Airports and railway stations have to collect lighters before security, and desk staff repeat the same request all day. They want a talking desk robot: a friendly figure with a face, two arms and a turning head, standing on an airliner-shaped stand that collects the lighters. It greets each passenger, asks for documents and lighters, and listens for an answer. Passengers and staff must see at a glance what has been handed in.

It stands loose on a counter, indoors. Passengers will twist its head, lean on it and pull its arms. Staff will lift it by whatever sticks out, and must be able to change the volume. Desks without a socket need it to run for part of a shift.

The buyer is the terminal operator, who orders in batches. The maker is a plastics moulder with a small assembly bench. Its tools may have simple slides but no collapsing cores, and assembly is by hand.

| Need | Target or limit |
|---|---|
| Volume | 1,000 sets a year |
| Space on the counter | 420 mm wide, 400 mm deep, 380 mm high |
| Mass, empty | 2 kg at most |
| Head | turns 40° to each side, at 50°/s or more |
| Hand on the head | 50 N down on the crown; a twist must not break the drive |
| Hand on an arm | 30 N |
| Lighters | 80 mm long; 1.5 litres, 5 N in weight |
| Notices a passenger | at 1 m |
| Supply | the operator's 5 V, 3 A adapter, 5.5 × 2.1 mm barrel plug |
| Consumption | 4 W on average |
| Without the adapter | 2 hours |
| Safety | IEC 62368-1, with its fire enclosure |
| Works cost | €180 a set, tools spread over five years |

## Design

**1. Design for hands first**

The head weighs about 0.25 kg, so turning it is easy. As a shell of 60 mm radius its inertia is 2/3 × 0.25 × 0.06² = 0.0006 kg·m². Reaching 60°/s in 0.1 s takes 0.006 N·m. A hand is the real load: 50 N at the ear, 60 mm out, is 3 N·m. An arm's tip is 45 mm from its pivot, so 30 N there gives 1.35 N·m. These cases size the neck and shoulders.

**2. Put the bin in the nose and the figure behind it**

- A bin beside the figure loses. The feet are 168 mm across, so even a bin 90 mm wide puts the figure's axis 45 mm off the stand's middle, toward the side over which so light a robot tips.
- A drawer under the figure hides the lighters and shares its space with the supply lead.
- A clear nose shows the contents. A 3 mm wall behind it keeps lighters away from the lead.

The hull is 268 mm wide and 346 mm long. Its opening is 132 mm from front to back on the centreline, so an 80 mm lighter drops in any way round. Below the hull's widest line the bin holds about 1.9 litres (π/3 × 131 × 170 × 96 mm, less a tenth for the wall's position and 7% for the flat floor).

**3. Split the hull upright, along its middle**

A level split would make the sixteen window recesses undercuts in the sides. Drawn sideways, each half forms its eight windows, half the fin and one tailplane. Separate wings cover the feed point and the wing screws' wells. The deck's four hollow posts carry the figure's load to the keel, where four screws from below also tie the halves together.

**4. Turn the head on a hollow sleeve, with the motor beside it**

A motor on the axis would block the cables and take the 50 N in its gearbox. At 1:1 and 5 V, a 60 rpm, 6 V motor would also turn the head at 300°/s. So:

- An aluminium sleeve with a 12 mm bore runs in two 20 × 27 × 4 mm bearings, 12 mm apart between centres. The upper one takes the downward load; a wave washer removes play at the lower one.
- An 18-tooth pinion drives a 72-tooth gear, module 0.5. The motor gives 0.045 N·m steadily; × 4 × 0.85 = 0.15 N·m at the head. Unloaded speed at 5 V is 60 × 5/6 ÷ 4 = 12.5 rpm, or 75°/s.
- The 4 mm harness and the chest microphone's pair pass up the sleeve. For 45° each way a loop of 15 mm radius takes the place of a slip ring; how many turns it lasts is to be tested. Ties at both ends keep the plugs still.

**5. Let the head slip before the teeth break**

At 3 N·m the gear's 18 mm pitch radius would see 167 N, about 270 MPa at the pinion's teeth. The gear therefore drives the sleeve through 45° detents under an 11 N spring. At 14.4 mm mean radius and friction of 0.2 they release at 11 × 0.0144 × 1.5 = 0.24 N·m, which I rate at 0.25. The tooth load is then 14 N, or 23 MPa. The clutch catches every 15°, and two switches give the motor's encoder its zero again.

The clutch cannot protect the end stops at 50°. There, 3 N·m at 27.5 mm is 109 N on a 1.4 mm rib, so a second rib buttresses it.

**6. Set the arms by hand**

Two more drives would cost money and give passengers more to break. Each arm turns 20° either way on a 9 mm peg, held by a squeezed rubber ring. A 30 N pull outward at the tip bends the peg at 1.35 N·m ÷ 71 mm³ = 19 MPa. Along the swing, the stop pin, 14 mm from the peg, takes 96 N and about 25 MPa if it bears at its end. ABS yields near 40 MPa, but a notch can double these stresses and both roots are drawn sharp: they need a radius and a new sum. The arm is symmetrical, so one pair of moulds serves both sides.

**7. Keep the fire enclosure small**

A 3.7 V, 3 Ah cell holds 11.1 Wh; at 85% conversion and 4 W it lasts 2.4 hours. It lies low in the torso, in a walled box with 1.5 mm to swell. The box and the mouldings that close the torso are V0 grades. The stand is outside this enclosure, so it can be plain ABS.

With everything at its peak the 5 V rail gives 0.44 + 0.15 + 0.35 + 0.24 + 0.02 = 1.2 A. The power board sits above the cell; the main board is in the head, behind the 3 inch display.

**8. Making**

- **Moulded ABS:** hull, deck and wings, mostly 3 mm thick in the hull and wings; head and torso shells 2.4 mm. Most ribs and bosses have 0.7° of draft. Simple slides should do for every mould; the toolmaker must confirm it.
- **Moulded PC:** nose and visor, for clarity and toughness.
- **Moulded, then plated:** visor rim, crown strip and ear grilles.
- **Neck support:** glass-filled nylon, with bearing seats bored after moulding, because the fits are only hundredths of a millimetre.
- **Neck sleeve:** turned in one chucking, so that seat, flange and spigot run true.
- **Gears:** moulded acetal gear, nylon pinion.
- **Flat parts without moulds:** laser-cut bin wall and motor bracket; die-cut cell cover and window films.
- **Bought:** motor, bearings, switches, cell, display, speaker, microphones, presence sensor, screws and plugs.

**9. Assembly and service**

1. Screw on the wings from inside, fit the bin wall and bond the hull halves. Add socket, nose and pads.
2. Build the neck drive on its support and set the switches in their slots.
3. Fit keys, drive, loaded chassis tray and arms into the front torso shell. Plug in the rear shell's leads and close it with four screws.
4. Add feet, neck and face; tie and plug in the head's leads; close the head.
5. Screw the figure to the deck, plug in the supply lead underneath, lower both into the hull and drive four screws from below.

For service, the same four screws release deck and figure together.

**10. Check against the brief**

- **Volume:** 1,000 a year suits the moulds; capacity still to be tested.
- **Size:** met, 370 × 353 × 342 mm over wings, fin and crown, within 420 × 400 × 380 mm.
- **Mass:** met on estimate, 1.6 kg of 2 kg.
- **Head:** 45° each way for 40°, met. Speed to be tested under load; 75°/s is expected unloaded.
- **50 N on the crown:** to be tested. It passes through the neck, upper bearing and support into the torso, whose ribs press on the tray above the feet.
- **Twist:** the clutch keeps the teeth at 23 MPa, where moist nylon yields near 40; the end stops are to be tested.
- **30 N on an arm:** missed, because the loose robot tips first, as shown below. The arm's own strength is to be tested. Peg and pin need their root radii; the weld, the screw that keeps the peg in and the pin's slot in the torso's 2.4 mm wall are unproven.
- **Lighters:** met for volume (1.9 litres for 1.5) and opening (132 mm for 80); 5 N on the bonded nose and hull is to be tested.
- **Passenger at 1 m:** met by the sensor's 1.5 m rating.
- **Supply:** the socket fits the plug. The full load while charging is to be tested.
- **4 W and 2 hours:** to be tested; 2.4 hours calculated.
- **IEC 62368-1:** to be tested.
- **€180:** not costed; quotes are needed. One motor, shared arm moulds and cut flat parts serve it.
- **Lifting:** 15.7 N by head, arm, wing or fin isn't shown; their joints must be worked out and tested.
- **Loudness:** three touch keys on the belly can set it; their firmware isn't in the model yet.
- **View of the lighters:** clear to passengers; staff behind the figure have only the open top, to be tried at a desk.
- **Speech:** speaker and microphones are fitted; trials in a noisy hall must follow.

The main weak spot is tipping. The outer pads are 70 mm from the middle, so a sideways push of 15.7 N × 70/276 = 4 N at the head's centre rocks the empty robot. A sideways pull on an arm does so well below 30 N. The round hull and low mass are the cause, and a robot pulled off the counter can hurt someone. A loose stand can't cure it: even at the 2 kg limit the robot weighs only 19.6 N, so a 30 N pull drags or lifts it. Before release it must get a fastening to the counter that staff can undo and that keeps it upright under a 30 N pull on either arm. The model that follows has none yet, and the buyer must first agree to it, because it costs a fitting at every desk and the robot no longer stands loose. There is also no brake: only the gearbox and clutch hold the head.

design.py (build123d, millimetres) builds the pieces and their assembly, and ends with product, the parts list, where each made piece names the folder of its shop programs. Its other words: bodies: what moves as one, the first standing still; joins: how the copies of a body hold; joints: a tree, each at 0 in the pose drawn; holds_by: the pair that keeps a setting, or hand, or load; stops: copies that meet at the end of a range; couples: gears, screws, belts and cables; followers: pushed along until they touch; cables: drawn only; order: each copy with the way it comes from, and how far; show: about six seconds of the product at work; carries: the load of its use; yearly: how many are made in a year; spec: the ratings, loads, sizes and flows of such a product; drives: what moves each axis. Part 1 of 3:

FILE: design.py
"""Airport check-desk robot: a talking figure with a turning head, on an airliner-shaped stand whose clear nose is a bin for lighters."""

import functools
import math

from build123d import *


# The head turns about the z axis. Mouldings are built where they stand in the product; left is the robot's own left, +x.
WALL, STAND_WALL, INNER_WALL, RIB = 2.4, 3, 2.2, 1.4  # figure's shells, stand, hidden mouldings, ribs
DRAFT = 0.7
SEAM = 0.1  # play in lips, rebates and bonded seats
PLAY = 0.25  # on the diameter, where a moulding turns, slides or is spigoted in another
LIP_H = 2  # the lip that locates one half shell in the other
FAR = 500  # past everything

# Thread-forming screws: diameter, boss, pilot hole and clearance hole
SCREW_D, BOSS_D, PILOT_D, CLEAR_D = 2.9, 6, 2.4, 3.2
SMALL_D, SMALL_BOSS_D, SMALL_PILOT_D, SMALL_CLEAR_D = 2.2, 4.6, 1.8, 2.5
WELL_D, WELL_WALL = 6.4, 1.5  # a sunk screw's well, at its floor

# Gear motor, from its data sheet
GEAR_MOTOR_MICRO_W = 12  # width
GEAR_MOTOR_MICRO_H = 10  # thickness over the flats
GEAR_MOTOR_MICRO_GEARS = 9  # gearbox length
GEAR_MOTOR_MICRO_CAN = 15  # motor length behind the gearbox
GEAR_MOTOR_MICRO_BACK = 32  # length behind the front, terminals or encoder included
GEAR_MOTOR_MICRO_SHAFT = 3  # shaft diameter
GEAR_MOTOR_MICRO_FLAT = 2.5  # shaft over its flat
GEAR_MOTOR_MICRO_SHAFT_L = 10  # shaft length from the front
GEAR_MOTOR_MICRO_BOSS = 4  # boss round the shaft, diameter
GEAR_MOTOR_MICRO_BOSS_H = 0.8  # boss height
GEAR_MOTOR_MICRO_APART = 9  # the two M1.6 threads, centre to centre
GEAR_MOTOR_MICRO_ENCODER = 12  # width of the encoder's board, 0 without

# Limit switch, from its data sheet
LIMIT_HX = -5.4  # lever's hinge along x
LIMIT_HY = 5.3  # lever's hinge above the mounting holes
LIMIT_REACH = 10.8  # lever's length from its hinge
LIMIT_LIFT = 12.5  # lever's slope at rest
LIMIT_WIDE = 3.2  # lever width
LIMIT_ROLLER = 4.8  # roller diameter
LIMIT_RISE = 3.4  # roller's axis above the lever
LIMIT_L = 12.8  # case length
LIMIT_H = 6.5  # case height
LIMIT_T = 5.8  # case thickness
LIMIT_BELOW = 1.5  # mounting holes above the case's foot
LIMIT_PITCH = 6.5  # between the mounting holes
LIMIT_HOLE = 2  # mounting hole
LIMIT_PX = -1.5  # plunger from the middle, along x
LIMIT_PD = 1.6  # plunger diameter
LIMIT_TX = [-5.08, 0, 5.08]  # terminals along x
LIMIT_TERM_W = 1.2  # terminal width
LIMIT_TERM_L = 3.5  # terminal length
LIMIT_TERM_T = 0.5  # terminal thickness
LIMIT_OPERATE, LIMIT_STOP = 12.03, 11.47  # roller's top above the holes: where it switches, and the lowest allowed

# Speaker, from its data sheet
SPEAKER_D = 40  # outside diameter
SPEAKER_H = 5.5  # depth over all
SPEAKER_RIM = 2.6  # width of the gasket on the rim
SPEAKER_RIM_H = 0.7  # gasket thickness
SPEAKER_TRAY = 3  # basket depth, rim to floor
SPEAKER_FLOOR = 32.6  # diameter of the basket's floor
SPEAKER_CUP = 17  # magnet cup diameter
SPEAKER_VENT = 3.5  # vents in the floor

# Microphone, from its data sheet
ELECTRET_MIC_D = 6  # diameter of the can
ELECTRET_MIC_H = 2.7  # height of the can, without terminals and cloth (0.2)
ELECTRET_MIC_FELT = 4.4  # diameter of the dust cloth
ELECTRET_MIC_PORT = 0.8  # sound hole under the cloth
ELECTRET_MIC_PITCH = 2.2  # between the terminals
ELECTRET_MIC_PAD = 1.3  # solder pad
ELECTRET_MIC_PAD_T = 0.2  # how far the solder stands out behind
ELECTRET_MIC_PIN_D = 0.4  # pin diameter (a capsule without pins: within the solder)
ELECTRET_MIC_PIN_L = 0.2  # how far the pins stand out behind (without pins: the solder's height)

# Circlip DIN 471 16 x 1 and the bearings' wave washer, from their data sheets
CIRCLIP_T, CIRCLIP_B, CIRCLIP_GROOVE, CIRCLIP_SLOT = 1, 2.2, 15.2, 1.1  # thickness, width opposite the gap; the groove's diameter and width
CIRCLIP_LUG, CIRCLIP_WIDE, CIRCLIP_HOLE, CIRCLIP_GAP = 3.7, 3.4, 1.7, 3.3  # the lugs' height and width, plier holes, gap between the lugs
WAVE_ID, WAVE_OD, WAVE_T, WAVE_HIGH = 24, 26.7, 0.25, 1.2  # 2.4 high when free; 15 N as it sits, and 13 to 17 N over the mouldings' scatter

# Cable tie 2.5 x 100, from its data sheet, and the two posts that the head's leads are tied to
TIE_W, TIE_T, TIE_HEAD = 2.5, 1, (5, 3.6, 4.7)  # the strap; the head's length, height and width
TIE_POST_T, TIE_BAR, TIE_EYE_W, TIE_EYE_H = 2.2, 2, TIE_W + 1, TIE_T + 1  # bar: the post's rim round its eye
HARNESS_D, SIGNAL_CORE, POWER_CORE = 4, 1, 1.6  # seven cores in a sheath; single cores of 28 and 22 AWG
BUNDLE_D = HARNESS_D + SIGNAL_CORE  # the harness, with the chest microphone's pair on it
NECK_TIE_Z, NECK_POST_X = 243, 16  # the head's tie lies on the yaw axis; its post reaches in over the bore from there
LOOP_R, LOOP_Z, SUPPORT_TIE_X = 15, 169, -25.5  # the level loop of slack under the sleeve, and the fixed tie at its end

# Head
HEAD_R, HEAD_HALF_H, HEAD_Z = 60, 63, 276
CHIN_LINE = [(30, 233), (40, 234.2), (45, 235.8), (49, 239), (62, 251)]  # radius and height of the underside
CREST_H, CREST_HALF_W, CREST_FROM, CREST_TO = 3, 26, 32, 175  # the ridge over the crown, by degrees up from the face
STRIP_W, STRIP_TIP_Z, STRIP_POINT, STRIP_SUNK, STRIP_PROUD = 11, 323, 3.5, 1, 0.4  # it ends at the seam
EAR_X, POD_D, POD_SLOPE, EAR_D, EAR_HOLE_D, EAR_T = 63, 29.5, 32, 26.5, 23, 1.3
EAR_HOLES = [(0, 1), (5.7, 8), (8.6, 14)]  # radius and count of the grille's holes
EAR_HOLE = 1.7
VISOR_Z, VISOR_W, VISOR_H, VISOR_FULL = 280.5, 103, 56, 3  # over its rim; a fullness of 2 would be an ellipse
RIM_W, RIM_SUNK, RIM_PROUD, RIM_LEDGE, VISOR_T = 2.4, 1, 0.5, 1.2, 2
SCREEN_Y, SCREEN_Z, SCREEN_W, SCREEN_H, SCREEN_FULL = -28, 285, 66, 35, 4
DISPLAY_W, DISPLAY_H, DISPLAY_T, MASK_T = 74.5, 43, 3, 2  # a 3 inch colour LCD
HEAD_SCREWS = [(31, 315, -16, 0), (29, 247, -22, 4)]  # x, z, y of the front boss's tip, lug between the bosses
FRAME_SCREWS = [(side * 14, z) for side in (1, -1) for z in (315, 246)]
MAIN_BOARD_W, MAIN_BOARD_H, MAIN_BOARD_Y, BOARD_T, BOARD_CORNER = 90, 44, -20, 1.6, 10  # its pins' tails end 3 mm short of the display
MAIN_BOARD_HOLES = [(x, y) for x in (41.5, -41.5) for y in (12, -12)]
NECK_R, NECK_Z, NECK_FLANGE_R, NECK_FLANGE_Z, NECK_FLANGE_T, NECK_GAP = 32, 226, 41, 237.2, 3, 1
AERIAL_Y, AERIAL_Z, AERIAL_W, AERIAL_H = 35, 249, 26, 9  # the radio's aerial, in the back of the head and far from all metal

# Torso: radius and height of its outline, from the waist cone up past the collar
TORSO_LINE = [(36, 119.1), (47.5, 128.5), (57, 143.5), (61.5, 165), (59, 188), (54.3, 204), (48.7, 220), (43, 235)]
WAIST_R, WAIST_SLOPE = 27, 27
COLLAR_TOP, COLLAR_FRONT_Z, COLLAR_SIDE_Z = 229, 216, 225
COLLAR_POSTS = [(side * x, y) for side in (1, -1) for x, y in ((15, 35), (27, -27))]
SENSOR_X, SENSOR_Z, SENSOR_D, SENSOR_Y = 5, 222, 5, -42.5
MIC_Z, MIC_HOLE, MIC_Y, MIC_D, MIC_H = 185, 1.6, -56.2, ELECTRET_MIC_D, ELECTRET_MIC_H + 0.2
KEY_Z, KEY_W, KEY_H, ROUND_KEY_X, ROUND_KEY_D, KEY_PROUD = 160, 36, 16, 26, 10.5, 0.2
KEY_BOARD_W, KEY_BOARD_H, KEY_BOARD_CORNER, KEY_BOARD_Y, KEY_BOARD_Z = 64, 24, 2, -45, 165
KEY_BOARD_HOLES = [(24, 8), (-24, 8)]
TOUCH_X, TOUCH_D, TOUCH_FOAMS = 9, 6, (14.5, 9)  # the oval key's two pads; conductive foam behind oval and round keys
TORSO_SCREWS = [(41, 186, -22, 0), (42, 148, -22, 0)]  # as HEAD_SCREWS
SPEAKER_Z, SPEAKER_Y, SPEAKER_RIM_T, SPEAKER_SCREW_X, SPEAKER_CUP_Y = 163, 52.5, SPEAKER_RIM_H + 0.5, 26, 43
SPEAKER_FOAM_T, SPEAKER_FOAM_BORE = 2, 35  # the foam ring that seals the speaker's rim on its seat, as squeezed
SPEAKER_FACE = SPEAKER_Y - SPEAKER_FOAM_T
SLOTS, SLOT_W, SLOT_PITCH = 7, 2.2, 4.2  # sound slots in the back
SWITCH_Z, SWITCH_Y, SWITCH_CUT, SWITCH_POCKET = 197, 51.5, (19.2, 12.9), (23, 17)  # 21 x 15 rocker switch, between the shoulders and well over the cockpit's rim and the fin

# Arms: a flipper on a plane that leans out from the shoulder
SHOULDER_X, SHOULDER_Z, ARM_LEAN, ARM_SWING = 54, 211, 21, 20
ARM_L, ARM_W, ARM_T, ARM_DROP, ARM_SUNK, ARM_SHEAR = 60, 40, 11.5, 15, 7, 0.6  # drop: from the shoulder down to the flipper's middle
ARM_WALL, ARM_PLATE_T, ARM_LAND = 2, 2.8, 1  # land: the shell's wall beside the plate's ledge
BEAD_H, BEAD_ROOT, BEAD_TIP = 0.4, 0.75, 0.25  # the energy director of the arm's ultrasonic weld
PEG_D, PAD_D, PAD_T, RING_CORD, RING_SQUEEZED = 9, 14, 6, 2, 1.6
ARM_SCREW_D, ARM_PILOT_D = 3.5, 2.9
STOP_PIN_D, STOP_PIN_AT, STOP_PIN_L, WASHER_BORE, WASHER_D, WASHER_T = 6, 14, 5.5, 4.3, 12, 1
RAMP_RISE, RAMP_RUN = 0.7, 2  # the lead-in of pads and ribs that slide over something as the torso closes

# Neck drive
YAW, YAW_STOP = 45, 50
BEARING_D, BEARING_OD, BEARING_B, INNER_RING_D, OUTER_RING_D = 20, 27, 4, 22.4, 24.8  # 6704
SEAT_TIGHT, SEAT_PLAY, SEAT_LEAD_IN = 0.05, 0.03, 0.3  # the upper outer ring is pressed in; the lower one slides, under the wave washer
JOURNAL_D = BEARING_D - 0.02  # the inner rings slide on
HOUSING_Z, HOUSING_TOP, HOUSING_D, PLATE_Z = 205, 221, 32, 211
PLATE_R, PLATE_X, PLATE_FRONT, LUG_X, LUG_Y, LUG_Z, LUG_T = 45.5, 39, -33, 34, -24, 203, 2.8
STOP_R, STOP_T, STOP_HALF = 27.5, 3, 12  # the neck's stop tab: mean radius, thickness, and half the angle that it spans
SLEEVE_Z, SLEEVE_BORE, SLEEVE_FLATS, FLATS_TOP, SHOULDER_D = 180.5, 12, 17, 200, 22
FLANGE_D, FLANGE_T, SPIGOT_D, SPIGOT_H, FLANGE_PCD, FLANGE_THREAD, CLOCK_D = 36, 4, 18, 2, 27, 2.5, 2
STUB_D, LEAD_IN = 16, 0.5  # the sleeve's lower end, for the circlip
HUB_TIGHT, HUB_WAIST, HUB_DRAFT = 0.1, 199, 0.55  # the cam hub is pressed on journal and flats, tightest at the gear's height; its bore opens both ways from there
HUB_D, CAM_Z, CAM_T, CAM_R, LOBE_R, LOBE_FLAT, LOBE_RAMP = 24, 201.5, 2.5, 17, 21, 4, 26
DETENTS, DETENT_H, DETENT_FROM, DETENT_TO = 24, 0.9, 12.8, 16  # the clutch catches every 15 degrees
MODULE, GEAR_TEETH, PINION_TEETH, GEAR_T, PINION_T, BACKLASH = 0.5, 72, 18, 4, 5.5, 0.1
PINION_HUB_D, PINION_FLOAT, PINION_TIGHT, KEEPER_D = 5, 0.3, 0.06, 4  # the pinion is captive between motor bracket and keeper post
SPRING_OD, SPRING_WIRE, SPRING_FITTED, SPRING_FREE, SPRING_COILS = 29, 1.6, 11, 19, 2  # 11 N: the detents let go near 0.25 N m
SPRING_SEAT_BORE, SPRING_SEAT_D, SPRING_SEAT_T = 17, 30, 3  # washer ISO 7089 M16, 2.7 to 3.3 thick
SPRING_SEAT_FLOAT = 0.6  # the spring keeps it on the circlip, so far under the sleeve's step and the cam hub; the thickest still lifts 0.3 clear of the ring
MESH_ROOM = 0.1  # on the centre distance: the mesh bears 0.25 either way from there
MOTOR_Y, MOTOR_Z = -MODULE * (GEAR_TEETH + PINION_TEETH) / 2 - MESH_ROOM, 192
MOTOR_SHAFT, MOTOR_FLAT, MOTOR_BOSS, MOTOR_SCREW_X = GEAR_MOTOR_MICRO_SHAFT, GEAR_MOTOR_MICRO_FLAT, GEAR_MOTOR_MICRO_BOSS, GEAR_MOTOR_MICRO_APART / 2
BRACKET_W, BRACKET_L, BRACKET_T, BRACKET_POST_X, BRACKET_POST_Y = 36, 13, 1.5, 13.5, -25.5
BRACKET_PEG_X, BRACKET_PEG_D = 8.8, 2.4  # two pegs of the neck support locate it, and so the gears' mesh
BRACKET_Y, BRACKET_CORNER = -1.5, 2  # the middle of its outline, from the motor's shaft
LIMIT_PRESSED = (LIMIT_OPERATE + LIMIT_STOP) / 2
LIMIT_ROLLER_X = 5.2  # the pressed roller, from the switch's middle
LIMIT_SET, LIMIT_SLOT, LIMIT_NUT_FLATS, LIMIT_NUT_T, LIMIT_NUT_SUNK = 1.2, 2.3, 4, 1.6, 1  # slots set each switch by so much, toward the cam or away
GEAR_Z = CAM_Z - GEAR_T
SPRING_Z = GEAR_Z - SPRING_FITTED
STEP_Z = SPRING_Z + SPRING_SEAT_FLOAT
CIRCLIP_Z = SPRING_Z - SPRING_SEAT_T - CIRCLIP_T  # on the groove's lower flank
GROOVE_TOP = CIRCLIP_Z + CIRCLIP_SLOT
PINION_Z = MOTOR_Z + GEAR_MOTOR_MICRO_SHAFT_L - PINION_T
LIMIT_Z = CAM_Z + (CAM_T - LIMIT_T) / 2

# Chassis tray, cell and power board
TRAY_R, TRAY_Z, TRAY_KEY_Y, CABLE_SLOT_Y, CABLE_SLOT = 38.5, 127, -35.5, 30.6, (15, 6.4)  # the inlet lead's slot lies outside the cell's box
TRAY_LUG_X, TRAY_LUG_Y, TRAY_LUG_Z, TRAY_LUG_W = 36.5, -6, 131.5, 8.2  # two screws fix the tray to the front shell
BOX_L, BOX_W, BOX_WALL, BOX_GAP = 62.6, 51.6, 1.2, 0.4  # the box round the cell, inside its rim; underneath it follows the shells at that gap
DUCT_X, DUCT_W, DUCT_END = 27, 5.8, 36.2  # its duct takes the cell's lead to the back, in line with the socket; the cover's edge traps the lead at its end
TRAY_RIB_X, TRAY_RIB_Y, TRAY_RIB_H = 12, 33, 5  # ribs of both shells keep its rim down
TRAY_SCREWS = [(x, y) for x in (15.5, -15.5) for y in (15.5, -15.5)]
CELL_L, CELL_W, CELL_T, TAPE_T, CELL_SWELL = 61.5, 50, 8, 1, 1.5  # 805060 pouch, and its room to swell
COVER_W, COVER_L, COVER_T, COVER_CORNER, COVER_Z = 66, 68, 1, 8, TRAY_Z + TAPE_T + CELL_T + CELL_SWELL  # the insulating cover between cell and board
COVER_SCREWS = [(0, -28.5), (12, 28.5), (-12, 28.5)]
POWER_BOARD_W, POWER_BOARD_L, POWER_BOARD_Z = 70, 64, 144
POWER_BOARD_HOLES = [(x, y) for x in (19, -19) for y in (28.5, -28.5)]
DOCK_W, DOCK_L, DOCK_CORNER, DOCK_Y, DOCK_Z = 22, 42, 2, 3, 111.2  # the inlet board hangs under the tray, its parts and its socket facing down
DOCK_HOLES = [(7.8, 1), (-7.8, 1)]
DOCK_WIRES_Y, DOCK_WIRE_PITCH = 18, 4.6
SERIES = {"PH": (2, 4.5, 6, 8, 2), "XH": (2.5, 5.75, 7, 9.8, 3)}  # JST: pitch, the header's width and height, height with the plug in, amperes
# Series, poles, x, y. No two sockets of the power board take the same plug; those for the three microphones are alike, and may be swapped.
POWER_PLUGS = {"inlet": ("XH", 4, 7, 26.5), "cell": ("XH", 3, 27, 17), "switch": ("XH", 2, -8, 26.5), "speaker": ("PH", 2, -29, 19), "sensor": ("PH", 3, 27, -21), "keys": ("PH", 4, -26, -21),
               "limits": ("PH", 5, -26, -13), "motor": ("PH", 6, 25, -13), "head": ("PH", 7, 0, 0)}
MAIN_PLUGS = {"head": ("PH", 7, -22, -16), "right mic": ("PH", 2, 34, 3), "left mic": ("PH", 2, -33, 3), "chest mic": ("PH", 2, 34, -4)}
KEY_PLUGS = {"keys": ("PH", 4, 0, 7)}
DOCK_PLUGS = {"supply": ("XH", 2, 0, 1)}

# Feet and deck
DECK_Z, DECK_FRONT, DECK_EDGE_R, RECESS, RECESS_PLAY = 106, -60, 1.2, 3, 0.8
SOLE_Z = DECK_Z - RECESS
FOOT_X, FOOT_Y, FOOT_W, FOOT_L, FOOT_H = 48, -3, 72, 82, 31
FOOT_SCREWS = [(62, FOOT_Y + 16), (62, FOOT_Y - 16)]
SOLE_TOP, CUP_TOP = SOLE_Z + INNER_WALL, SOLE_Z + 3 + INNER_WALL  # the foot plate, and the cups that sink its screws
INSERT_X, INSERT_D, INSERT_L = 50, 4, 6
PLUG_HOLE_D, PLUG_HOLE_Y = 14, DOCK_Y + DOCK_PLUGS["supply"][3]  # through deck and foot plate, under the figure's socket
LAMP_R, LAMP_WALL, LAMP_PLAY = 33, 2, 0.2
CLIP_Y, CLIP_W, CLIP_T, CLIP_TOP, CLIP_NECK_W, CLIP_NECK_Z, CLIP_SHOULDER_Z = -50, 13.6, 2.2, 129, 8, 108.5, 112.5
CLIP_BEVEL = (1.2, 2.2)  # depth and height of the facet along its top
CLIP_GAP_X, CLIP_GAP_Y, CLIP_RIB_TOP = 10, (-53.5, -40), 119  # the deck is open on both sides of the clip
DECK_POSTS = [(side * x, y) for side in (1, -1) for x, y in ((34, 16), (58, -26))]
POST_D, POST_WALL, COAMING_FRONT = 13, 1.8, -128

# Stand
HULL_AXES, HULL_Y, HULL_Z, KEEL_Z = (134, 173, 99), -48, 81, 3.5
COCKPIT_A, COCKPIT_B, COCKPIT_Y, RIM_LAND = 122, 133, -59, 2
NOSE_TOP_Y, NOSE_LOW_Y, NOSE_LOW_Z, NOSE_CORNER = -116, -158, 30, 22
NOSE_LAP, NOSE_SIDE_LAP = 6, 14  # the hull's white lip behind the clear nose: below, and up the sides
NOSE_LEAN = (NOSE_TOP_Y - NOSE_LOW_Y) / (DECK_Z + 12 - NOSE_LOW_Z)
NOSE_KEY_W = 16  # at its lowest the nose keeps its full wall, for the gate; that keys it in the hull's lip too
WING_AT, WING_AXES = (85, -66, 61), (100, 67, 30)
WING_SCREWS, TENON_X = [(WING_AT[1] + 43, WING_AT[2]), (WING_AT[1] - 43, WING_AT[2])], 138
FIN_AT, FIN_AXES = (0, 108, 118), (11, 24, 55)
TAILPLANE_AT, TAILPLANE_AXES = (0, 97, 90), (98, 31, 15)
WINDOWS, WINDOW_Y, WINDOW_PITCH, WINDOW_Z, WINDOW_RISE = 8, -94, 17.6, 97.5, 1.2
WINDOW_W, WINDOW_H, WINDOW_R, PANE_T, PANE_SUNK = 12.5, 18.5, 5, 0.5, 0.8
BIN_WALL_T = 3
SOCKET_Z, SOCKET_Y, SOCKET_BOSS_D = 59, 125.5, 24  # 5.5 x 2.1 barrel socket with an M8 thread
SEAM_LIP_H, SEAM_LIP_FRONT, SEAM_LIP_TOP, FIN_PIN_Z = 1.5, -170, 150, 158  # a lip lines the halves up along keel, belly, tail and fin
GATE_Y, GATE_D = -42, 16  # the boss under the wing where the melt enters a hull half
CHIN_W, CHIN_L, CHIN_Y, CHIN_SUNK = 60, 8, -185, 1  # the long recess under the nose
SIDE_HOLE_D, SIDE_HOLE_Y, SIDE_HOLE_Z = 4, 25, 83  # under the last window
PAD_OVAL, PAD_COUNT = (76, 100), 8  # the pads stand round the very edge of the keel's flat
PADS = [(PAD_OVAL[0] * math.cos(a), HULL_Y + PAD_OVAL[1] * math.sin(a)) for a in (math.tau * (k + 0.5) / PAD_COUNT for k in range(PAD_COUNT))]

ON, UNDER = (Align.CENTER, Align.CENTER, Align.MIN), (Align.CENTER, Align.CENTER, Align.MAX)
UP, DOWN, FRONT, BACK, LEFT, RIGHT = (0, 0, 1), (0, 0, -1), (0, -1, 0), (0, 1, 0), (1, 0, 0), (-1, 0, 0)


def sin(a):
    return math.sin(math.radians(a))


def cos(a):
    return math.cos(math.radians(a))


def tan(a):
    return math.tan(math.radians(a))


def facing(y):
    """The plane across the product at y; a sketch on it is drawn in x and z, and extrudes toward the front."""
    return Plane.XZ.offset(-y)


def slab(x=(-FAR, FAR), y=(-FAR, FAR), z=(-FAR, FAR)):
    return Solid.make_box(x[1] - x[0], y[1] - y[0], z[1] - z[0], Plane((x[0], y[0], z[0])))


def rod(at, way, d, length):
    return Solid.make_cylinder(d / 2, length, Plane(at, z_dir=way))


def pin(at, way, d, length, draft=DRAFT):
    """A boss or core pin: d across at its tip, and widening by its draft along way."""
    return Solid.make_cone(d / 2, d / 2 + length * tan(draft), length, Plane(at, z_dir=way))


def pilot(at, way, d, length):
    """A cored hole for a thread-forming screw; it narrows from its mouth by its draft."""
    return pin(at, way, d, length, -0.55)


def blade(at, way, across, w, t, length, draft=DRAFT):
    """A rib: w (along across) by t at its tip, and thickening by its draft along way."""
    more = length * tan(draft)
    plane = Plane(at, x_dir=across, z_dir=Vector(across).cross(Vector(way)))
    return Solid.make_wedge(w, length, t, -more, -more, w + more, t + more).moved(plane.location * Pos(-w / 2, 0, -t / 2))


def ramp(at, way, side, width=40):
    """What a lead-in takes off the edge through at: it runs along way, and begins RAMP_RISE toward side."""
    at, way, side = Vector(at), Vector(way), Vector(side)
    across, slope = way.cross(side) * width, side * RAMP_RISE - way * RAMP_RUN
    corners = [at + side * RAMP_RISE + slope * 0.2, at + way * RAMP_RUN - slope * 0.2, at - way - side]
    return Solid.extrude(Face(Wire.make_polygon([p - across / 2 for p in corners])), across)


def turned(points, seam=90):
    """A solid of revolution about z, from its corners (radius, height)."""
    return Solid.revolve(Face(Wire.make_polygon([(r * cos(seam), r * sin(seam), z) for r, z in points])), 360, Axis.Z)


def ellipsoid(axes, at, inset=0, turn=(0, 90, 0), shear=0):
    """turn lays the ball's poles and seam where no cut meets them; shear pushes its crown along x."""
    a, b, c = (v - inset for v in axes)
    ball = Solid.make_sphere(1).moved(Rot(*turn))
    return ball.transform_geometry(Matrix([[a, 0, shear * c, at[0]], [0, b, 0, at[1]], [0, 0, c, at[2]], [0, 0, 0, 1]]))


def full_oval(w, h, full, y, z):
    """An outline between ellipse and rectangle, across the product at y, with its middle at height z."""
    reach = [(a, (abs(cos(a)) ** full + abs(sin(a)) ** full) ** (-1 / full)) for a in range(-75, 285, 15)]
    return Wire([Edge.make_spline([Vector(w / 2 * r * cos(a), y, z + h / 2 * r * sin(a)) for a, r in reach], periodic=True)])


def lip(body, height):
    """The body's section at the seam, drawn out toward the back."""
    return Solid.extrude(body.intersect(Face.make_rect(FAR, 2 * FAR, Plane.XZ)).faces()[0], (0, height, 0))


def pairs(rows):
    """Each row on the left and on the right."""
    return [(side * row[0], *row[1:]) for row in rows for side in (1, -1)]


# ---------------------------------------------------------------- the skin


def head_section(x, inset):
    """The helmet's outline at x: an ellipse, lifted over the crown into the crest."""
    share = math.sqrt(1 - (x / (HEAD_R - inset)) ** 2)
    ridge = CREST_H * cos(90 * min(abs(x) / CREST_HALF_W, 1)) ** 2
    points = []
    for a in range(-90, 270, 15):
        lift = ridge * sin(180 * min(max((a - CREST_FROM) / (CREST_TO - CREST_FROM), 0), 1) ** 0.7) ** 2
        points.append(Vector(x, -((HEAD_R - inset) * share + lift) * cos(a), HEAD_Z + ((HEAD_HALF_H - inset) * share + lift) * sin(a)))
    return Wire([Edge.make_spline(points, periodic=True, parameters=list(range(len(points) + 1)))])


@functools.cache
def helmet(inset=0):
    return Solid.make_loft([head_section((HEAD_R - inset) * sin(a), inset) for a in range(-84, 85, 7)])


@functools.cache
def face_ball(inset):
    """The helmet without its crest, which visor, rim and mask follow."""
    return ellipsoid((HEAD_R, HEAD_R, HEAD_HALF_H), (0, 0, HEAD_Z), inset)


def visor_outline(inset, y):
    return full_oval(VISOR_W - 2 * inset, VISOR_H - 2 * inset, VISOR_FULL, y, VISOR_Z)


def visor_prism(inset):
    return Solid.extrude(Face(visor_outline(inset, -12)), (0, -HEAD_R, 0))


def offset_line(points, inset, tangents=None):
    """A smooth outline through points (radius, height), moved inward by inset."""
    line = Edge.make_spline([Vector(r, 0, z) for r, z in points], tangents=tangents)
    return Edge.make_spline([line @ (k / 14) + Vector(-(line % (k / 14)).Z, 0, (line % (k / 14)).X) * inset for k in range(15)], tangents=[line % 0, line % 1])


def spun(side, corners, seam):
    """A solid of revolution about z: a smooth side, closed by straight lines through corners (radius, height)."""
    rest = Wire.make_polygon([side @ 1, *[(r, 0, z) for r, z in corners], side @ 0], close=False)
    return Solid.revolve(Face(Wire([side, *rest.edges()])).moved(Rot(0, 0, seam)), 360, Axis.Z)


@functools.cache
def head_body(inset=0):
    """Helmet, flat chin and ear pods."""
    chin, tip = offset_line(CHIN_LINE, inset), POD_D / 2 - inset * 0.55
    with BuildPart() as head:
        add(helmet(inset))
        add(spun(chin, [(80, (chin @ 1).Z), (80, FAR), (0, FAR), (0, (chin @ 0).Z)], 105), mode=Mode.INTERSECT)
        for side in (1, -1):
            add(Solid.make_cone(tip - tan(POD_SLOPE), tip + 9 * tan(POD_SLOPE), 10, Plane((side * (EAR_X - inset + 1), 0, HEAD_Z), x_dir=(0, 1, -1), z_dir=(-side, 0, 0))))
        with BuildSketch():  # the pods' flats fall away from the seam by their draft
            x, y = EAR_X - inset, 2 * HEAD_R
            Polygon((x, 0), (x - y * tan(DRAFT), y), (y * tan(DRAFT) - x, y), (-x, 0), (y * tan(DRAFT) - x, -y), (x - y * tan(DRAFT), -y), align=None)
        extrude(amount=FAR, mode=Mode.INTERSECT)
    return head.part.solid()


@functools.cache
def egg(inset=0, seam=90):
    """The torso's body, up past the collar; a straight cone closes it below."""
    side = offset_line(TORSO_LINE, inset, [Vector(cos(WAIST_SLOPE), 0, sin(WAIST_SLOPE)), Vector(-0.38, 0, 0.92)])
    low = side @ 0 - Vector(1, 0, tan(WAIST_SLOPE)) * 18
    return spun(side, [(0, (side @ 1).Z), (0, low.Z), (low.X, low.Z)], seam)


def waist_z(r, inset=0):
    """Height of the torso's lower cone at radius r."""
    return TORSO_LINE[0][1] + (r - TORSO_LINE[0][0]) * tan(WAIST_SLOPE) + inset / cos(WAIST_SLOPE)


@functools.cache
def under_collar(lift=0):
    """All below the collar's lower edge, which dips in front."""
    top, dip = COLLAR_SIDE_Z + lift, COLLAR_SIDE_Z - COLLAR_FRONT_Z
    with BuildPart() as below:
        with BuildSketch(Plane.YZ):
            with BuildLine():
                Bezier((0, top), (-50, top), (-100, top - 4 * dip))
                Polyline((-100, top - 4 * dip), (-100, 0), (100, 0), (100, top), (0, top))
            make_face()
        extrude(amount=100, both=True)
    return below.part.solid()


@functools.cache
def flipper(inset=0):
    """An arm's body about its shoulder: z points away from the torso, x down the arm."""
    share = math.sqrt(1 - (ARM_SUNK / (ARM_SUNK + ARM_T)) ** 2)
    return ellipsoid((ARM_L / 2 / share, ARM_W / 2 / share, ARM_SUNK + ARM_T), (ARM_DROP - ARM_SHEAR * ARM_SUNK, 0, -ARM_SUNK), inset, shear=ARM_SHEAR)


def flipper_oval(inset, z, grow=0, at=None):
    """The flipper's section at height z, made larger by grow, and laid at another height if at says so."""
    share, c = math.sqrt(1 - (ARM_SUNK / (ARM_SUNK + ARM_T)) ** 2), ARM_SUNK + ARM_T - inset
    a, b = ((size / 2 / share - inset) * math.sqrt(1 - ((z + ARM_SUNK) / c) ** 2) + grow for size in (ARM_L, ARM_W))
    return Wire.make_ellipse(a, b, Plane((ARM_DROP + ARM_SHEAR * z, 0, z if at is None else at)))


def arm_pocket(grow=0):
    """The plate's seat in the arm's shell, up to the ledge that it is welded to."""
    return Solid.make_loft([flipper_oval(ARM_LAND, ARM_PLATE_T, grow + (ARM_PLATE_T - z) * tan(2), z) for z in (0, ARM_PLATE_T)], ruled=True)


def shoulder(side):
    return Plane((side * SHOULDER_X, 0, SHOULDER_Z), x_dir=(side * sin(ARM_LEAN), 0, -cos(ARM_LEAN)), z_dir=(side * cos(ARM_LEAN), 0, sin(ARM_LEAN))).location


@functools.cache
def shoe(inset=0):
    """The left foot's dome; its widest line lies just under the sole."""
    return ellipsoid((FOOT_W / 2, FOOT_L / 2, FOOT_H + 1), (FOOT_X, FOOT_Y, SOLE_Z - 1), inset)


def footprint(grow, ring_grow):
    """Both soles and the round middle between them."""
    with BuildSketch() as outline:
        with Locations((FOOT_X, FOOT_Y), (-FOOT_X, FOOT_Y)):
            Ellipse(FOOT_W / 2 + grow, FOOT_L / 2 + grow)
        Circle(LAMP_R + ring_grow)
    return outline.sketch.face()


@functools.cache
def fuselage(inset=0):
    return ellipsoid(HULL_AXES, (0, HULL_Y, HULL_Z), inset, (0, 0, 180))


def floor_z(x):
    """Height of the hull's inner floor, which rises from the seam by its draft."""
    return KEEL_Z + STAND_WALL - 0.4 + abs(x) * tan(DRAFT)


def over_floor(lift=0):
    """All above the hull's inner floor."""
    return Solid.extrude(Face(Wire.make_polygon([(x, -FAR, z + lift) for x, z in ((-200, floor_z(200)), (0, floor_z(0)), (200, floor_z(200)), (200, FAR), (-200, FAR))])), (0, 2 * FAR, 0))


@functools.cache
def hull_body(inset=0):
    """The left half of fuselage, fin, tailplane and socket boss; an inner one reaches past the seam."""
    with BuildPart() as body:
        add(fuselage(inset))
        add(over_floor(inset - STAND_WALL) if inset else slab(z=(KEEL_Z, FAR)), mode=Mode.INTERSECT)
        add(ellipsoid(TAILPLANE_AXES, TAILPLANE_AT, inset, (90, 90, 0)))
        add(ellipsoid(FIN_AXES, FIN_AT, inset))
        add(Solid.make_cylinder(SOCKET_BOSS_D / 2 - inset, 25, Plane((0, SOCKET_Y - inset, SOCKET_Z), x_dir=RIGHT, z_dir=FRONT)))
        add(slab(x=(-2 if inset else 0, FAR), z=(-FAR, 160)) + slab(x=(-2 if inset else 0, FAR), y=(80, FAR)), mode=Mode.INTERSECT)
    return body.part.solid()


def cockpit(grow, z0, z1, draft=0):
    """The upright oval of the cockpit; draft narrows it toward z0."""
    ovals = [Wire.make_ellipse(COCKPIT_B + more, COCKPIT_A + more, Plane((0, COCKPIT_Y, z), x_dir=FRONT)) for more, z in ((grow - (z1 - z0) * tan(draft), z0), (grow, z1))]
    return Solid.make_loft(ovals, ruled=True)


@functools.cache
def over_rim():
    """All above the cockpit's rim."""
    a, b = COCKPIT_A + RIM_LAND, COCKPIT_B + RIM_LAND
    rim = [(y, HULL_Z + HULL_AXES[2] * math.sqrt(1 - (a / HULL_AXES[0]) ** 2 * (1 - ((y - COCKPIT_Y) / b) ** 2) - ((y - HULL_Y) / HULL_AXES[1]) ** 2)) for y in range(-221, 80, 20)]
    with BuildPart() as above:
        with BuildSketch(Plane.YZ):
            with BuildLine():
                Spline(rim)
                Polyline(rim[-1], (rim[-1][0], 220), (rim[0][0], 220), rim[0])
            make_face()
        extrude(amount=160, both=True)
    return above.part.solid()


@functools.cache
def nose_zone(grow=0, ahead=0):
    """Where the hull gives way to the clear nose; ahead brings its slanted edge forward."""
    low, high = [(NOSE_LOW_Y + NOSE_LEAN * (z - NOSE_LOW_Z) + (grow - ahead) * math.hypot(1, NOSE_LEAN), z) for z in (NOSE_LOW_Z - grow, 200)]
    with BuildPart() as zone:
        with BuildSketch(Plane.YZ) as outline:
            Polygon((-260, low[1]), low, high, (-260, high[1]), align=None)
            fillet(outline.vertices().group_by(Axis.Y)[0].sort_by(Axis.X)[-1], NOSE_CORNER + grow)
        extrude(amount=160, both=True)
    return zone.part.solid()


def nose_opening(grow=0):
    """All ahead of the hull's lip."""
    return nose_zone(grow - NOSE_LAP, NOSE_SIDE_LAP - NOSE_LAP)


def window_seat(k, side):
    """The floor of cabin window k, counted from the front."""
    y, z = WINDOW_Y + k * WINDOW_PITCH, WINDOW_Z + k * WINDOW_RISE
    a, b, c = HULL_AXES
    x = side * a * math.sqrt(1 - ((y - HULL_Y) / b) ** 2 - ((z - HULL_Z) / c) ** 2)
    out = Vector(x / a**2, (y - HULL_Y) / b**2, (z - HULL_Z) / c**2).normalized()
    return Plane((x, y, z), x_dir=Vector(UP).cross(out), z_dir=out).offset(-PANE_SUNK)


# ---------------------------------------------------------------- head


def screw_bosses(rows):
    """Bosses of a front shell for the screws that close it, cored down to the wall."""
    return [pin((x, y, z), FRONT, BOSS_D, 45) - pilot((x, y, z), FRONT, PILOT_D, 45) for x, z, y, _ in pairs(rows)]


def screw_wells(rows, wall, reach=70):
    """Wells of a rear shell: their outside if wall is WELL_WALL, their bore if it is 0."""
    starts = [(x, y + lug + INNER_WALL * (1 - wall / WELL_WALL), z) for x, z, y, lug in pairs(rows)]
    return [pin(at, BACK, WELL_D + 2 * wall, reach - at[1]).rotate(Axis(at, BACK), 180) for at in starts]


def strip_prism(grow):
    """The crown strip's outline, from the seam toward the front; it widens by its draft."""
    low, outlines = STRIP_TIP_Z, []
    for y, more in ((grow - SEAM, grow), (-45, grow + 45 * tan(DRAFT))):
        w = STRIP_W / 2 + more
        outlines.append(Wire.make_polygon([(w, y, 350), (-w, y, 350), (-w, y, low + STRIP_POINT - more), (-w / 3, y, low - more), (w / 3, y, low - more), (w, y, low + STRIP_POINT - more)]))
    return Solid.make_loft(outlines, ruled=True)


def head_openings(grow=0):
    """Neck and ears: the seam halves them all."""
    return [Solid.make_cylinder(NECK_R + 0.2 + grow, 12, Plane((0, 0, NECK_Z + 2), x_dir=(1, 1, 0))),
            Solid.make_cylinder(EAR_HOLE_D / 2 + grow, 2 * EAR_X + 2, Plane((-EAR_X - 1, 0, HEAD_Z), x_dir=(0, 1, 1), z_dir=LEFT))]


def head_lip(grow=0):
    """The front shell's lip, or with grow the rear shell's rebate; it stops short of the crown strip."""
    return lip(head_body(WALL / 2 - grow), LIP_H + 2 * grow) - slab(x=(grow - 9, 9 - grow), z=(HEAD_Z + 50, FAR))


def make_front_head_shell():
    mask_y = SCREEN_Y - MASK_T
    frame_bosses = [pin((x, mask_y, z), FRONT, SMALL_BOSS_D, 30) - pilot((x, mask_y, z), FRONT, SMALL_PILOT_D, 30) for x, z in FRAME_SCREWS]
    with BuildPart() as shell:
        add(head_body())
        add(slab(y=(-FAR, 0)), mode=Mode.INTERSECT)
        add(head_lip())
        add(head_body(WALL) - screw_bosses(HEAD_SCREWS) - frame_bosses, mode=Mode.SUBTRACT)
        add(visor_prism(RIM_LEDGE), mode=Mode.SUBTRACT)
        add(visor_prism(-SEAM) - face_ball(RIM_SUNK), mode=Mode.SUBTRACT)  # rebate for the rim
        add(strip_prism(SEAM) - helmet(STRIP_SUNK), mode=Mode.SUBTRACT)
        add(head_openings(), mode=Mode.SUBTRACT)
    return shell.part


def make_rear_head_shell():
    with BuildPart() as shell:
        add(head_body())
        add(slab(y=(0, FAR)), mode=Mode.INTERSECT)
        add(head_lip(SEAM) - screw_wells(HEAD_SCREWS, WELL_WALL), mode=Mode.SUBTRACT)
        add(head_body(WALL) - screw_wells(HEAD_SCREWS, WELL_WALL), mode=Mode.SUBTRACT)
        add(screw_wells(HEAD_SCREWS, WELL_WALL, 0))  # the wells reach into the front shell
        add(screw_wells(HEAD_SCREWS, 0), mode=Mode.SUBTRACT)
        add([rod((x, y, z), BACK, CLEAR_D, lug + 4) for x, z, y, lug in pairs(HEAD_SCREWS)], mode=Mode.SUBTRACT)
        add(head_openings(), mode=Mode.SUBTRACT)
    return shell.part


def make_visor():
    def cone_section(y):
        """Of a cone from the head's centre, which takes the feather off the visor's inner edge."""
        r, c = HEAD_R - RIM_SUNK - 0.4 * VISOR_T, HEAD_HALF_H - RIM_SUNK - 0.4 * VISOR_T
        edge = [visor_outline(RIM_LEDGE + SEAM, 0) @ (k / 32) - Vector(0, 0, HEAD_Z) for k in range(32)]
        rays = [p + Vector(FRONT) * r * math.sqrt(1 - (p.X / r) ** 2 - (p.Z / c) ** 2) for p in edge]
        return Wire([Edge.make_spline([Vector(0, 0, HEAD_Z) + ray * (y / ray.Y) for ray in rays], periodic=True)])

    with BuildPart() as visor:
        add(visor_prism(RIM_LEDGE + SEAM))
        add(face_ball(RIM_SUNK), mode=Mode.INTERSECT)
        add(face_ball(RIM_SUNK + VISOR_T), mode=Mode.SUBTRACT)
        add(Solid.make_loft([cone_section(-12), cone_section(-HEAD_R - 2)], ruled=True), mode=Mode.INTERSECT)
    return visor.part


def make_visor_rim():
    with BuildPart() as rim:
        add(visor_prism(0))
        add(visor_prism(RIM_W), mode=Mode.SUBTRACT)
        add(face_ball(-RIM_PROUD), mode=Mode.INTERSECT)
        add(face_ball(RIM_SUNK - 0.03), mode=Mode.SUBTRACT)
    return rim.part


def make_crown_strip():
    with BuildPart() as strip:
        add(strip_prism(0))
        add(helmet(-STRIP_PROUD), mode=Mode.INTERSECT)
        add(helmet(STRIP_SUNK - 0.03), mode=Mode.SUBTRACT)
    return strip.part


def make_ear_grille():
    """Its underside lies on the pod at z = 0."""
    with BuildPart() as grille:
        with BuildSketch(Plane.XZ):
            with BuildLine():
                Polyline((0, EAR_T + 0.5), (0, 0), (EAR_D / 2, 0), (EAR_D / 2, EAR_T - 0.6), (EAR_D / 2 - 0.8, EAR_T))
                ThreePointArc((EAR_D / 2 - 0.8, EAR_T), (EAR_D / 4, EAR_T + 0.37), (0, EAR_T + 0.5))
            make_face()
        revolve(axis=Axis.Z)
        with BuildSketch():  # spigot, and the microphone's seat
            Circle((EAR_HOLE_D - PLAY) / 2)
            Circle(EAR_HOLE_D / 2 - 1.3, mode=Mode.SUBTRACT)
            Circle(MIC_D / 2 + 1.2)
            Circle(MIC_D / 2 + SEAM, mode=Mode.SUBTRACT)
        extrude(amount=-WALL)
        for radius, count in EAR_HOLES:
            with PolarLocations(radius, count):
                Cylinder(EAR_HOLE / 2, 3, align=ON, mode=Mode.SUBTRACT)
    return grille.part


def make_display_frame():
    """The black mask behind the visor."""
    mask_y, front, fit = SCREEN_Y - MASK_T, -HEAD_R, face_ball(RIM_SUNK + VISOR_T + 0.03)
    hood = Solid.make_loft([visor_outline(0.2, mask_y + 1), visor_outline(0.6, front)], ruled=True) - Solid.make_loft([visor_outline(2.6, mask_y + 2), visor_outline(2.2, front - 1)], ruled=True)
    with BuildPart() as frame:
        with BuildSketch(facing(SCREEN_Y)):
            with Locations((0, VISOR_Z)):
                RectangleRounded(VISOR_W + 4, VISOR_H + 2, 5)
        extrude(amount=MASK_T)
        with BuildSketch(facing(SCREEN_Y)):  # fence round the display, open below for its flex
            with Locations((0, SCREEN_Z)):
                Rectangle(DISPLAY_W + 2.7, DISPLAY_H + 2.7)
                Rectangle(DISPLAY_W + 0.3, DISPLAY_H + 0.3, mode=Mode.SUBTRACT)
            with Locations((0, SCREEN_Z - DISPLAY_H / 2)):
                Rectangle(24, 6, mode=Mode.SUBTRACT)
        extrude(amount=-2.5)
        add(Solid.extrude(Face(full_oval(SCREEN_W, SCREEN_H, SCREEN_FULL, SCREEN_Y + 1, SCREEN_Z)), (0, -MASK_T - 2, 0)), mode=Mode.SUBTRACT)
        add(hood)
        add(fit, mode=Mode.INTERSECT)
        ears = [(x, z + math.copysign(2, VISOR_Z - z), z) for x, z in FRAME_SCREWS]
        add([slab((x - 3.5, x + 3.5), (mask_y, SCREEN_Y), (middle - 5.5, middle + 5.5)) - rod((x, SCREEN_Y, z), FRONT, SMALL_CLEAR_D, MASK_T) for x, middle, z in ears])
        posts = [(x, MAIN_BOARD_Y, SCREEN_Z + y) for x, y in MAIN_BOARD_HOLES]
        add([pin(at, FRONT, SMALL_BOSS_D, MAIN_BOARD_Y - SCREEN_Y) for at in posts])
        add([pilot(at, FRONT, SMALL_PILOT_D, MAIN_BOARD_Y - SCREEN_Y + 0.6) for at in posts], mode=Mode.SUBTRACT)
    return frame.part


def bare_board(w, h, corner, holes):
    with BuildPart() as board:
        with BuildSketch():
            RectangleRounded(w, h, corner)
            with Locations(*holes):
                Circle(SMALL_CLEAR_D / 2, mode=Mode.SUBTRACT)
        extrude(amount=BOARD_T)
    return board.part


def make_main_board():
    return bare_board(MAIN_BOARD_W, MAIN_BOARD_H, BOARD_CORNER, MAIN_BOARD_HOLES)


def flange_holes():
    return [(FLANGE_PCD / 2 * cos(a), FLANGE_PCD / 2 * sin(a)) for a in (90, 210, 330)]


def neck_tie():
    """A cable tie's place: z runs along the bundle toward the head, and x points at the post."""
    return Pos(0, 0, NECK_TIE_Z)


def support_tie():
    return Plane((SUPPORT_TIE_X, 0, LOOP_Z), x_dir=UP, z_dir=RIGHT).location


def tie_eye(place, reach=TIE_POST_T):
    """The eye in a tie's post, drawn out by reach toward the front."""
    near = BUNDLE_D / 2 + TIE_BAR
    return slab((near, near + TIE_EYE_H), (-reach, TIE_POST_T), (-TIE_EYE_W / 2, TIE_EYE_W / 2)).moved(place)


def over_spigot():
    """The room between the neck's bore and the arm of its tie post."""
    floor = NECK_Z + WALL
    return pilot((0, 0, floor), UP, SPIGOT_D + 2 * SEAM, NECK_TIE_Z - TIE_EYE_W / 2 - TIE_BAR - floor).rotate(Axis.Z, 90)


def make_neck():
    """The white neck is the head's carrier too."""
    floor, top = NECK_Z + WALL, NECK_FLANGE_Z + NECK_FLANGE_T
    r = NECK_R - (NECK_FLANGE_Z - NECK_Z) * tan(1)
    with BuildPart() as neck:
        add(turned([(SPIGOT_D / 2 + SEAM, NECK_Z + 0.4), (SPIGOT_D / 2 + SEAM + 0.4, NECK_Z), (r, NECK_Z), (NECK_R, NECK_FLANGE_Z), (NECK_FLANGE_R, NECK_FLANGE_Z), (NECK_FLANGE_R, top),
                    (NECK_R - INNER_WALL, top), (r - INNER_WALL, floor), (SPIGOT_D / 2 + SEAM, floor)]))
        for x, z, y, t in pairs(HEAD_SCREWS[1:]):  # lugs between the shells' bosses
            add(blade((x, y + t / 2, z + 4), DOWN, LEFT, 9.6, t - 2 * 4 * tan(DRAFT), z + 4 - top))
            add(rod((x, y - 1, z), BACK, CLEAR_D, t + 2), mode=Mode.SUBTRACT)
        with BuildSketch(Plane.XY.offset(NECK_Z)):  # meets the support's ribs past the end of travel
            Polygon(*[(side * y * tan(STOP_HALF), y) for side in (1, -1) for y in (STOP_R - side * STOP_T / 2, STOP_R + side * STOP_T / 2)], align=None)
        extrude(amount=HOUSING_TOP - 4 - NECK_Z, taper=DRAFT)
        add(rod((0, -FLANGE_PCD / 2, NECK_Z), DOWN, CLOCK_D - 2 * SEAM, 2.5))
        add(blade((0, AERIAL_Y + RIB / 2, AERIAL_Z + AERIAL_H / 2 + 1), DOWN, LEFT, AERIAL_W + 2, RIB, AERIAL_Z + AERIAL_H / 2 + 1 - top))  # carries the aerial
        post_top = NECK_TIE_Z + TIE_EYE_W / 2 + TIE_BAR
        add(blade(((NECK_POST_X + BUNDLE_D / 2) / 2, 0, post_top), DOWN, LEFT, NECK_POST_X - BUNDLE_D / 2, TIE_POST_T, post_top - floor) - over_spigot())  # the head's leads are tied to it
        add(tie_eye(neck_tie()), mode=Mode.SUBTRACT)
        with Locations(*[(x, y, NECK_Z) for x, y in flange_holes()]):
            Cylinder(FLANGE_THREAD / 2 + 0.15, WALL, align=ON, mode=Mode.SUBTRACT)
    return neck.part


# ---------------------------------------------------------------- neck drive


def limit_place(side):
    """A limit switch, its roller where the cam's lobe comes at the end of travel; the left one is turned over, so that the lobe comes from the hinge's side."""
    return Rot(0, 0, 180 - side * (YAW + LOBE_FLAT)) * Pos(0, -LOBE_R - LIMIT_PRESSED, LIMIT_Z + LIMIT_T / 2) * Rot(0, 90 + side * 90, 0) * Pos(-LIMIT_ROLLER_X, 0, -LIMIT_T / 2)


def limit_screws():
    """The switches' holes on the floor; y points at the cam."""
    return [Pos(*tuple((limit_place(side) * Pos(x, 0, 0)).position)[:2]) * Rot(0, 0, 180 - side * (YAW + LOBE_FLAT)) for side in (1, -1) for x in (LIMIT_PITCH / 2, -LIMIT_PITCH / 2)]


def slotted(width, z0, z1, draft):
    """A post or hole along a limit switch's slot: so wide at z0, and wider by its draft toward z1."""
    with BuildPart() as body:
        with BuildSketch(Plane.XY.offset(z0)):
            SlotCenterToCenter(2 * LIMIT_SET, width, rotation=90)
        extrude(amount=z1 - z0, taper=-draft)
    return body.part

def make_neck_support(stock=0):
    """stock: what the mould leaves in the bearing seats, a side."""
    top, mid, bracket_top = PLATE_Z + WALL, PLATE_Z + WALL / 2, MOTOR_Z + BRACKET_T
    r, upper, lower, ledge = HOUSING_D / 2, (BEARING_OD - SEAT_TIGHT) / 2 - stock, (BEARING_OD + SEAT_PLAY) / 2 - stock, OUTER_RING_D / 2
    c, washer_top = SEAT_LEAD_IN + stock, HOUSING_Z + BEARING_B + WAVE_HIGH
    with BuildPart() as support:
        with BuildSketch(Plane.XY.offset(PLATE_Z)):
            Circle(PLATE_R)
            with Locations((0, PLATE_FRONT)):
                Rectangle(2 * PLATE_X, FAR, align=(Align.CENTER, Align.MIN), mode=Mode.INTERSECT)
            with Locations(*COLLAR_POSTS):
                Circle(CLEAR_D / 2, mode=Mode.SUBTRACT)
        extrude(amount=WALL)
        add(turned([(0, HOUSING_Z), (r, HOUSING_Z), (r + 0.15, mid), (r, HOUSING_TOP), (0, HOUSING_TOP)]))
        stop = YAW_STOP + STOP_HALF + math.degrees(RIB / 2 / STOP_R)
        for a in (90 + stop, 90 - stop, 270 + stop, 270 - stop):  # the rear two ribs are the head's end stops
            add(blade((23.5 * cos(a), 23.5 * sin(a), HOUSING_TOP - 0.5), DOWN, (cos(a), sin(a), 0), 17, RIB, HOUSING_TOP - 0.5 - top))
        for side in (1, -1):
            add(blade((side * STOP_R * sin(stop), 0, HOUSING_TOP - 0.5), DOWN, BACK, 2 * STOP_R * cos(stop), RIB, HOUSING_TOP - 0.5 - top))  # buttress behind the stop
            add(blade((side * LUG_X, LUG_Y + LUG_T / 2, LUG_Z - 4), UP, LEFT, 7.6, LUG_T - 2 * 4 * tan(DRAFT), PLATE_Z - LUG_Z + 4))
            add(rod((side * LUG_X, LUG_Y - 1, LUG_Z), BACK, CLEAR_D, LUG_T + 2), mode=Mode.SUBTRACT)
            post = (side * BRACKET_POST_X, BRACKET_POST_Y, bracket_top)
            add(pin(post, UP, BOSS_D + 0.5, PLATE_Z - bracket_top))
            add(blade((side * (BRACKET_PEG_X + 0.5), BRACKET_POST_Y, bracket_top), UP, LEFT, BRACKET_PEG_D + 1.6, BRACKET_PEG_D + 0.4, PLATE_Z - bracket_top))
            add(turned([(0, bracket_top), (0, MOTOR_Z - 1), (BRACKET_PEG_D / 2 - LEAD_IN, MOTOR_Z - 1), (BRACKET_PEG_D / 2, MOTOR_Z), (BRACKET_PEG_D / 2, bracket_top)]).moved(Pos(side * BRACKET_PEG_X, BRACKET_POST_Y)))
            add(pilot(post, UP, PILOT_D, PLATE_Z - bracket_top), mode=Mode.SUBTRACT)
        keeper = PINION_Z + PINION_T + PINION_FLOAT
        add(pin((0, MOTOR_Y, keeper), UP, KEEPER_D, PLATE_Z - keeper))  # keeps the pinion on its shaft
        post_tip = LOOP_Z + BUNDLE_D / 2
        add(blade((SUPPORT_TIE_X, 0, post_tip), UP, LEFT, TIE_EYE_W + 2 * TIE_BAR, TIE_POST_T, PLATE_Z - post_tip))  # the head's leads are tied under it
        add(tie_eye(support_tie()), mode=Mode.SUBTRACT)
        for place in limit_screws():  # slotted posts, each under a channel that keeps its nut from turning
            add(slotted(LIMIT_SLOT + 2.6, LIMIT_Z + LIMIT_T, PLATE_Z, DRAFT).moved(place))
            add(slotted(LIMIT_SLOT, mid, LIMIT_Z + LIMIT_T, 0.55).moved(place), mode=Mode.SUBTRACT)
            add(slotted(LIMIT_SLOT, mid, top, 0).moved(place), mode=Mode.SUBTRACT)
            add([Solid.make_box(1.2, 2 * LIMIT_SET + 4, LIMIT_NUT_T - LIMIT_NUT_SUNK).moved(place * Pos(side * (LIMIT_NUT_FLATS / 2 + 0.7) - 0.6, -LIMIT_SET - 2, top)) for side in (1, -1)])
            add(Solid.make_box(LIMIT_NUT_FLATS + 0.2, 2 * LIMIT_SET + 4.8, 2).moved(place * Pos(-LIMIT_NUT_FLATS / 2 - 0.1, -LIMIT_SET - 2.4, top - LIMIT_NUT_SUNK)), mode=Mode.SUBTRACT)
        add(turned([(0, HOUSING_Z), (lower + c, HOUSING_Z), (lower, HOUSING_Z + c), (lower, washer_top), (ledge + 0.05, washer_top), (ledge, mid),
                    (ledge + 0.1, HOUSING_TOP - BEARING_B), (upper, HOUSING_TOP - BEARING_B), (upper, HOUSING_TOP - c), (upper + c, HOUSING_TOP), (0, HOUSING_TOP)]), mode=Mode.SUBTRACT)  # seats for two 6704
    return support.part


def make_neck_sleeve():
    """Its lower end lies on z = 0."""
    stub, journal, bore, c = STUB_D / 2, JOURNAL_D / 2, SLEEVE_BORE / 2, LEAD_IN
    groove, step, seat, face = GROOVE_TOP - SLEEVE_Z, STEP_Z - SLEEVE_Z, HOUSING_TOP - SLEEVE_Z, NECK_Z - SLEEVE_Z
    with BuildPart() as sleeve:
        with BuildSketch(Plane.XZ):
            Polygon((bore, c), (bore + c, 0), (stub - c, 0), (stub, c), (stub, groove - CIRCLIP_SLOT), (CIRCLIP_GROOVE / 2, groove - CIRCLIP_SLOT), (CIRCLIP_GROOVE / 2, groove), (stub, groove), (stub, step), (journal - c, step),
                    (journal, step + c), (journal, seat), (SHOULDER_D / 2, seat), (SHOULDER_D / 2, face - FLANGE_T), (FLANGE_D / 2, face - FLANGE_T), (FLANGE_D / 2, face), (SPIGOT_D / 2, face),
                    (SPIGOT_D / 2, face + SPIGOT_H - c), (SPIGOT_D / 2 - c, face + SPIGOT_H), (bore + c, face + SPIGOT_H), (bore, face + SPIGOT_H - c), align=None)
        revolve(axis=Axis.Z)
        with Locations((SLEEVE_FLATS / 2 + 2, 0), (-SLEEVE_FLATS / 2 - 2, 0)):  # flats drive the cam hub
            Box(4, BEARING_D, FLATS_TOP - SLEEVE_Z, align=ON, mode=Mode.SUBTRACT)
        with Locations(*[(x, y, face) for x, y in flange_holes()]):
            Cylinder(FLANGE_THREAD / 2, FLANGE_T, align=UNDER, mode=Mode.SUBTRACT)
        with Locations((0, -FLANGE_PCD / 2, face)):
            Cylinder(CLOCK_D / 2, FLANGE_T, align=UNDER, mode=Mode.SUBTRACT)
    return sleeve.part


def detents(play=0, start=DETENT_FROM, end=DETENT_TO):
    """Radial vee ribs under the cam; the gear has their grooves."""
    h = DETENT_H + play
    vee = Face(Wire.make_polygon([(start, y, z) for y, z in ((h + 0.3, CAM_Z), (-h - 0.3, CAM_Z), (-0.3, CAM_Z - h), (0.3, CAM_Z - h))]))
    return [Solid.extrude(vee, (end - start, 0, 0)).moved(Rot(0, 0, k * 360 / DETENTS)) for k in range(DETENTS)]


def make_cam_hub():
    """Pressed on the sleeve's flats up to their shoulder, it carries the gear through its detents and works the limit switches. Its rim bears only the wave washer's push."""
    polar = lambda r, a: (r * cos(90 + a), r * sin(90 + a))
    seat, flat, low = (JOURNAL_D - HUB_TIGHT) / 2, (SLEEVE_FLATS - HUB_TIGHT) / 2, HUB_D / 2 - (CAM_Z - STEP_Z) * tan(DRAFT)
    opened = lambda r, z: (r + abs(z - HUB_WAIST) * tan(HUB_DRAFT), z)
    wall = lambda r, top: [*(opened(r, z) for z in sorted({STEP_Z, HUB_WAIST, top - 1})), (r + 0.35, top)]  # with a lead-in at its top
    with BuildPart() as hub:
        with BuildSketch(Plane.XY.offset(CAM_Z)):
            with BuildLine():
                ThreePointArc(polar(LOBE_R, -LOBE_FLAT), polar(LOBE_R, 0), polar(LOBE_R, LOBE_FLAT))
                Line(polar(LOBE_R, LOBE_FLAT), polar(CAM_R, LOBE_RAMP))
                ThreePointArc(polar(CAM_R, LOBE_RAMP), polar(CAM_R, 180), polar(CAM_R, -LOBE_RAMP))
                Line(polar(CAM_R, -LOBE_RAMP), polar(LOBE_R, -LOBE_FLAT))
            make_face()
        extrude(amount=CAM_T)
        add(pin((0, 0, HOUSING_Z), DOWN, INNER_RING_D, HOUSING_Z - CAM_Z))
        add(turned([(0, CAM_Z), (0, STEP_Z), (low - LEAD_IN, STEP_Z), (low, STEP_Z + LEAD_IN), (HUB_D / 2, CAM_Z)]))
        add(detents())
        bore = turned([(0, STEP_Z), *wall(seat, HOUSING_Z), (0, HOUSING_Z)])
        flats = [Solid.extrude(Face(Wire.make_polygon([(side * x, -BEARING_D, z) for x, z in (*wall(flat, FLATS_TOP), (HUB_D, FLATS_TOP), (HUB_D, STEP_Z))])), (0, 2 * BEARING_D, 0)) for side in (1, -1)]
        add(bore - flats, mode=Mode.SUBTRACT)
    return hub.part


def gear_outline(teeth):
    """Involute teeth of 20 degrees, one of them on the x axis."""
    pitch = MODULE * teeth / 2
    base, root, tip = pitch * cos(20), pitch - 1.25 * MODULE, pitch + MODULE
    involute = lambda r: math.degrees(math.sqrt(max((r / base) ** 2 - 1, 0)) - math.acos(min(base / r, 1)))
    half = lambda r: 90 / teeth - math.degrees(BACKLASH / 4 / pitch) + involute(pitch) - involute(r)
    at = lambda r, a: Vector(r * cos(a), r * sin(a))
    edges = []
    for k in range(teeth):
        a, b = 360 * k / teeth, 360 * (k + 1) / teeth
        edges += [Edge.make_three_point_arc(*[at(r, a - half(r)) for r in (root, pitch, tip)]), Edge.make_line(at(tip, a - half(tip)), at(tip, a + half(tip))),
                  Edge.make_three_point_arc(*[at(r, a + half(r)) for r in (tip, pitch, root)]), Edge.make_line(at(root, a + half(root)), at(root, b - half(root)))]
    return Face(Wire(edges))
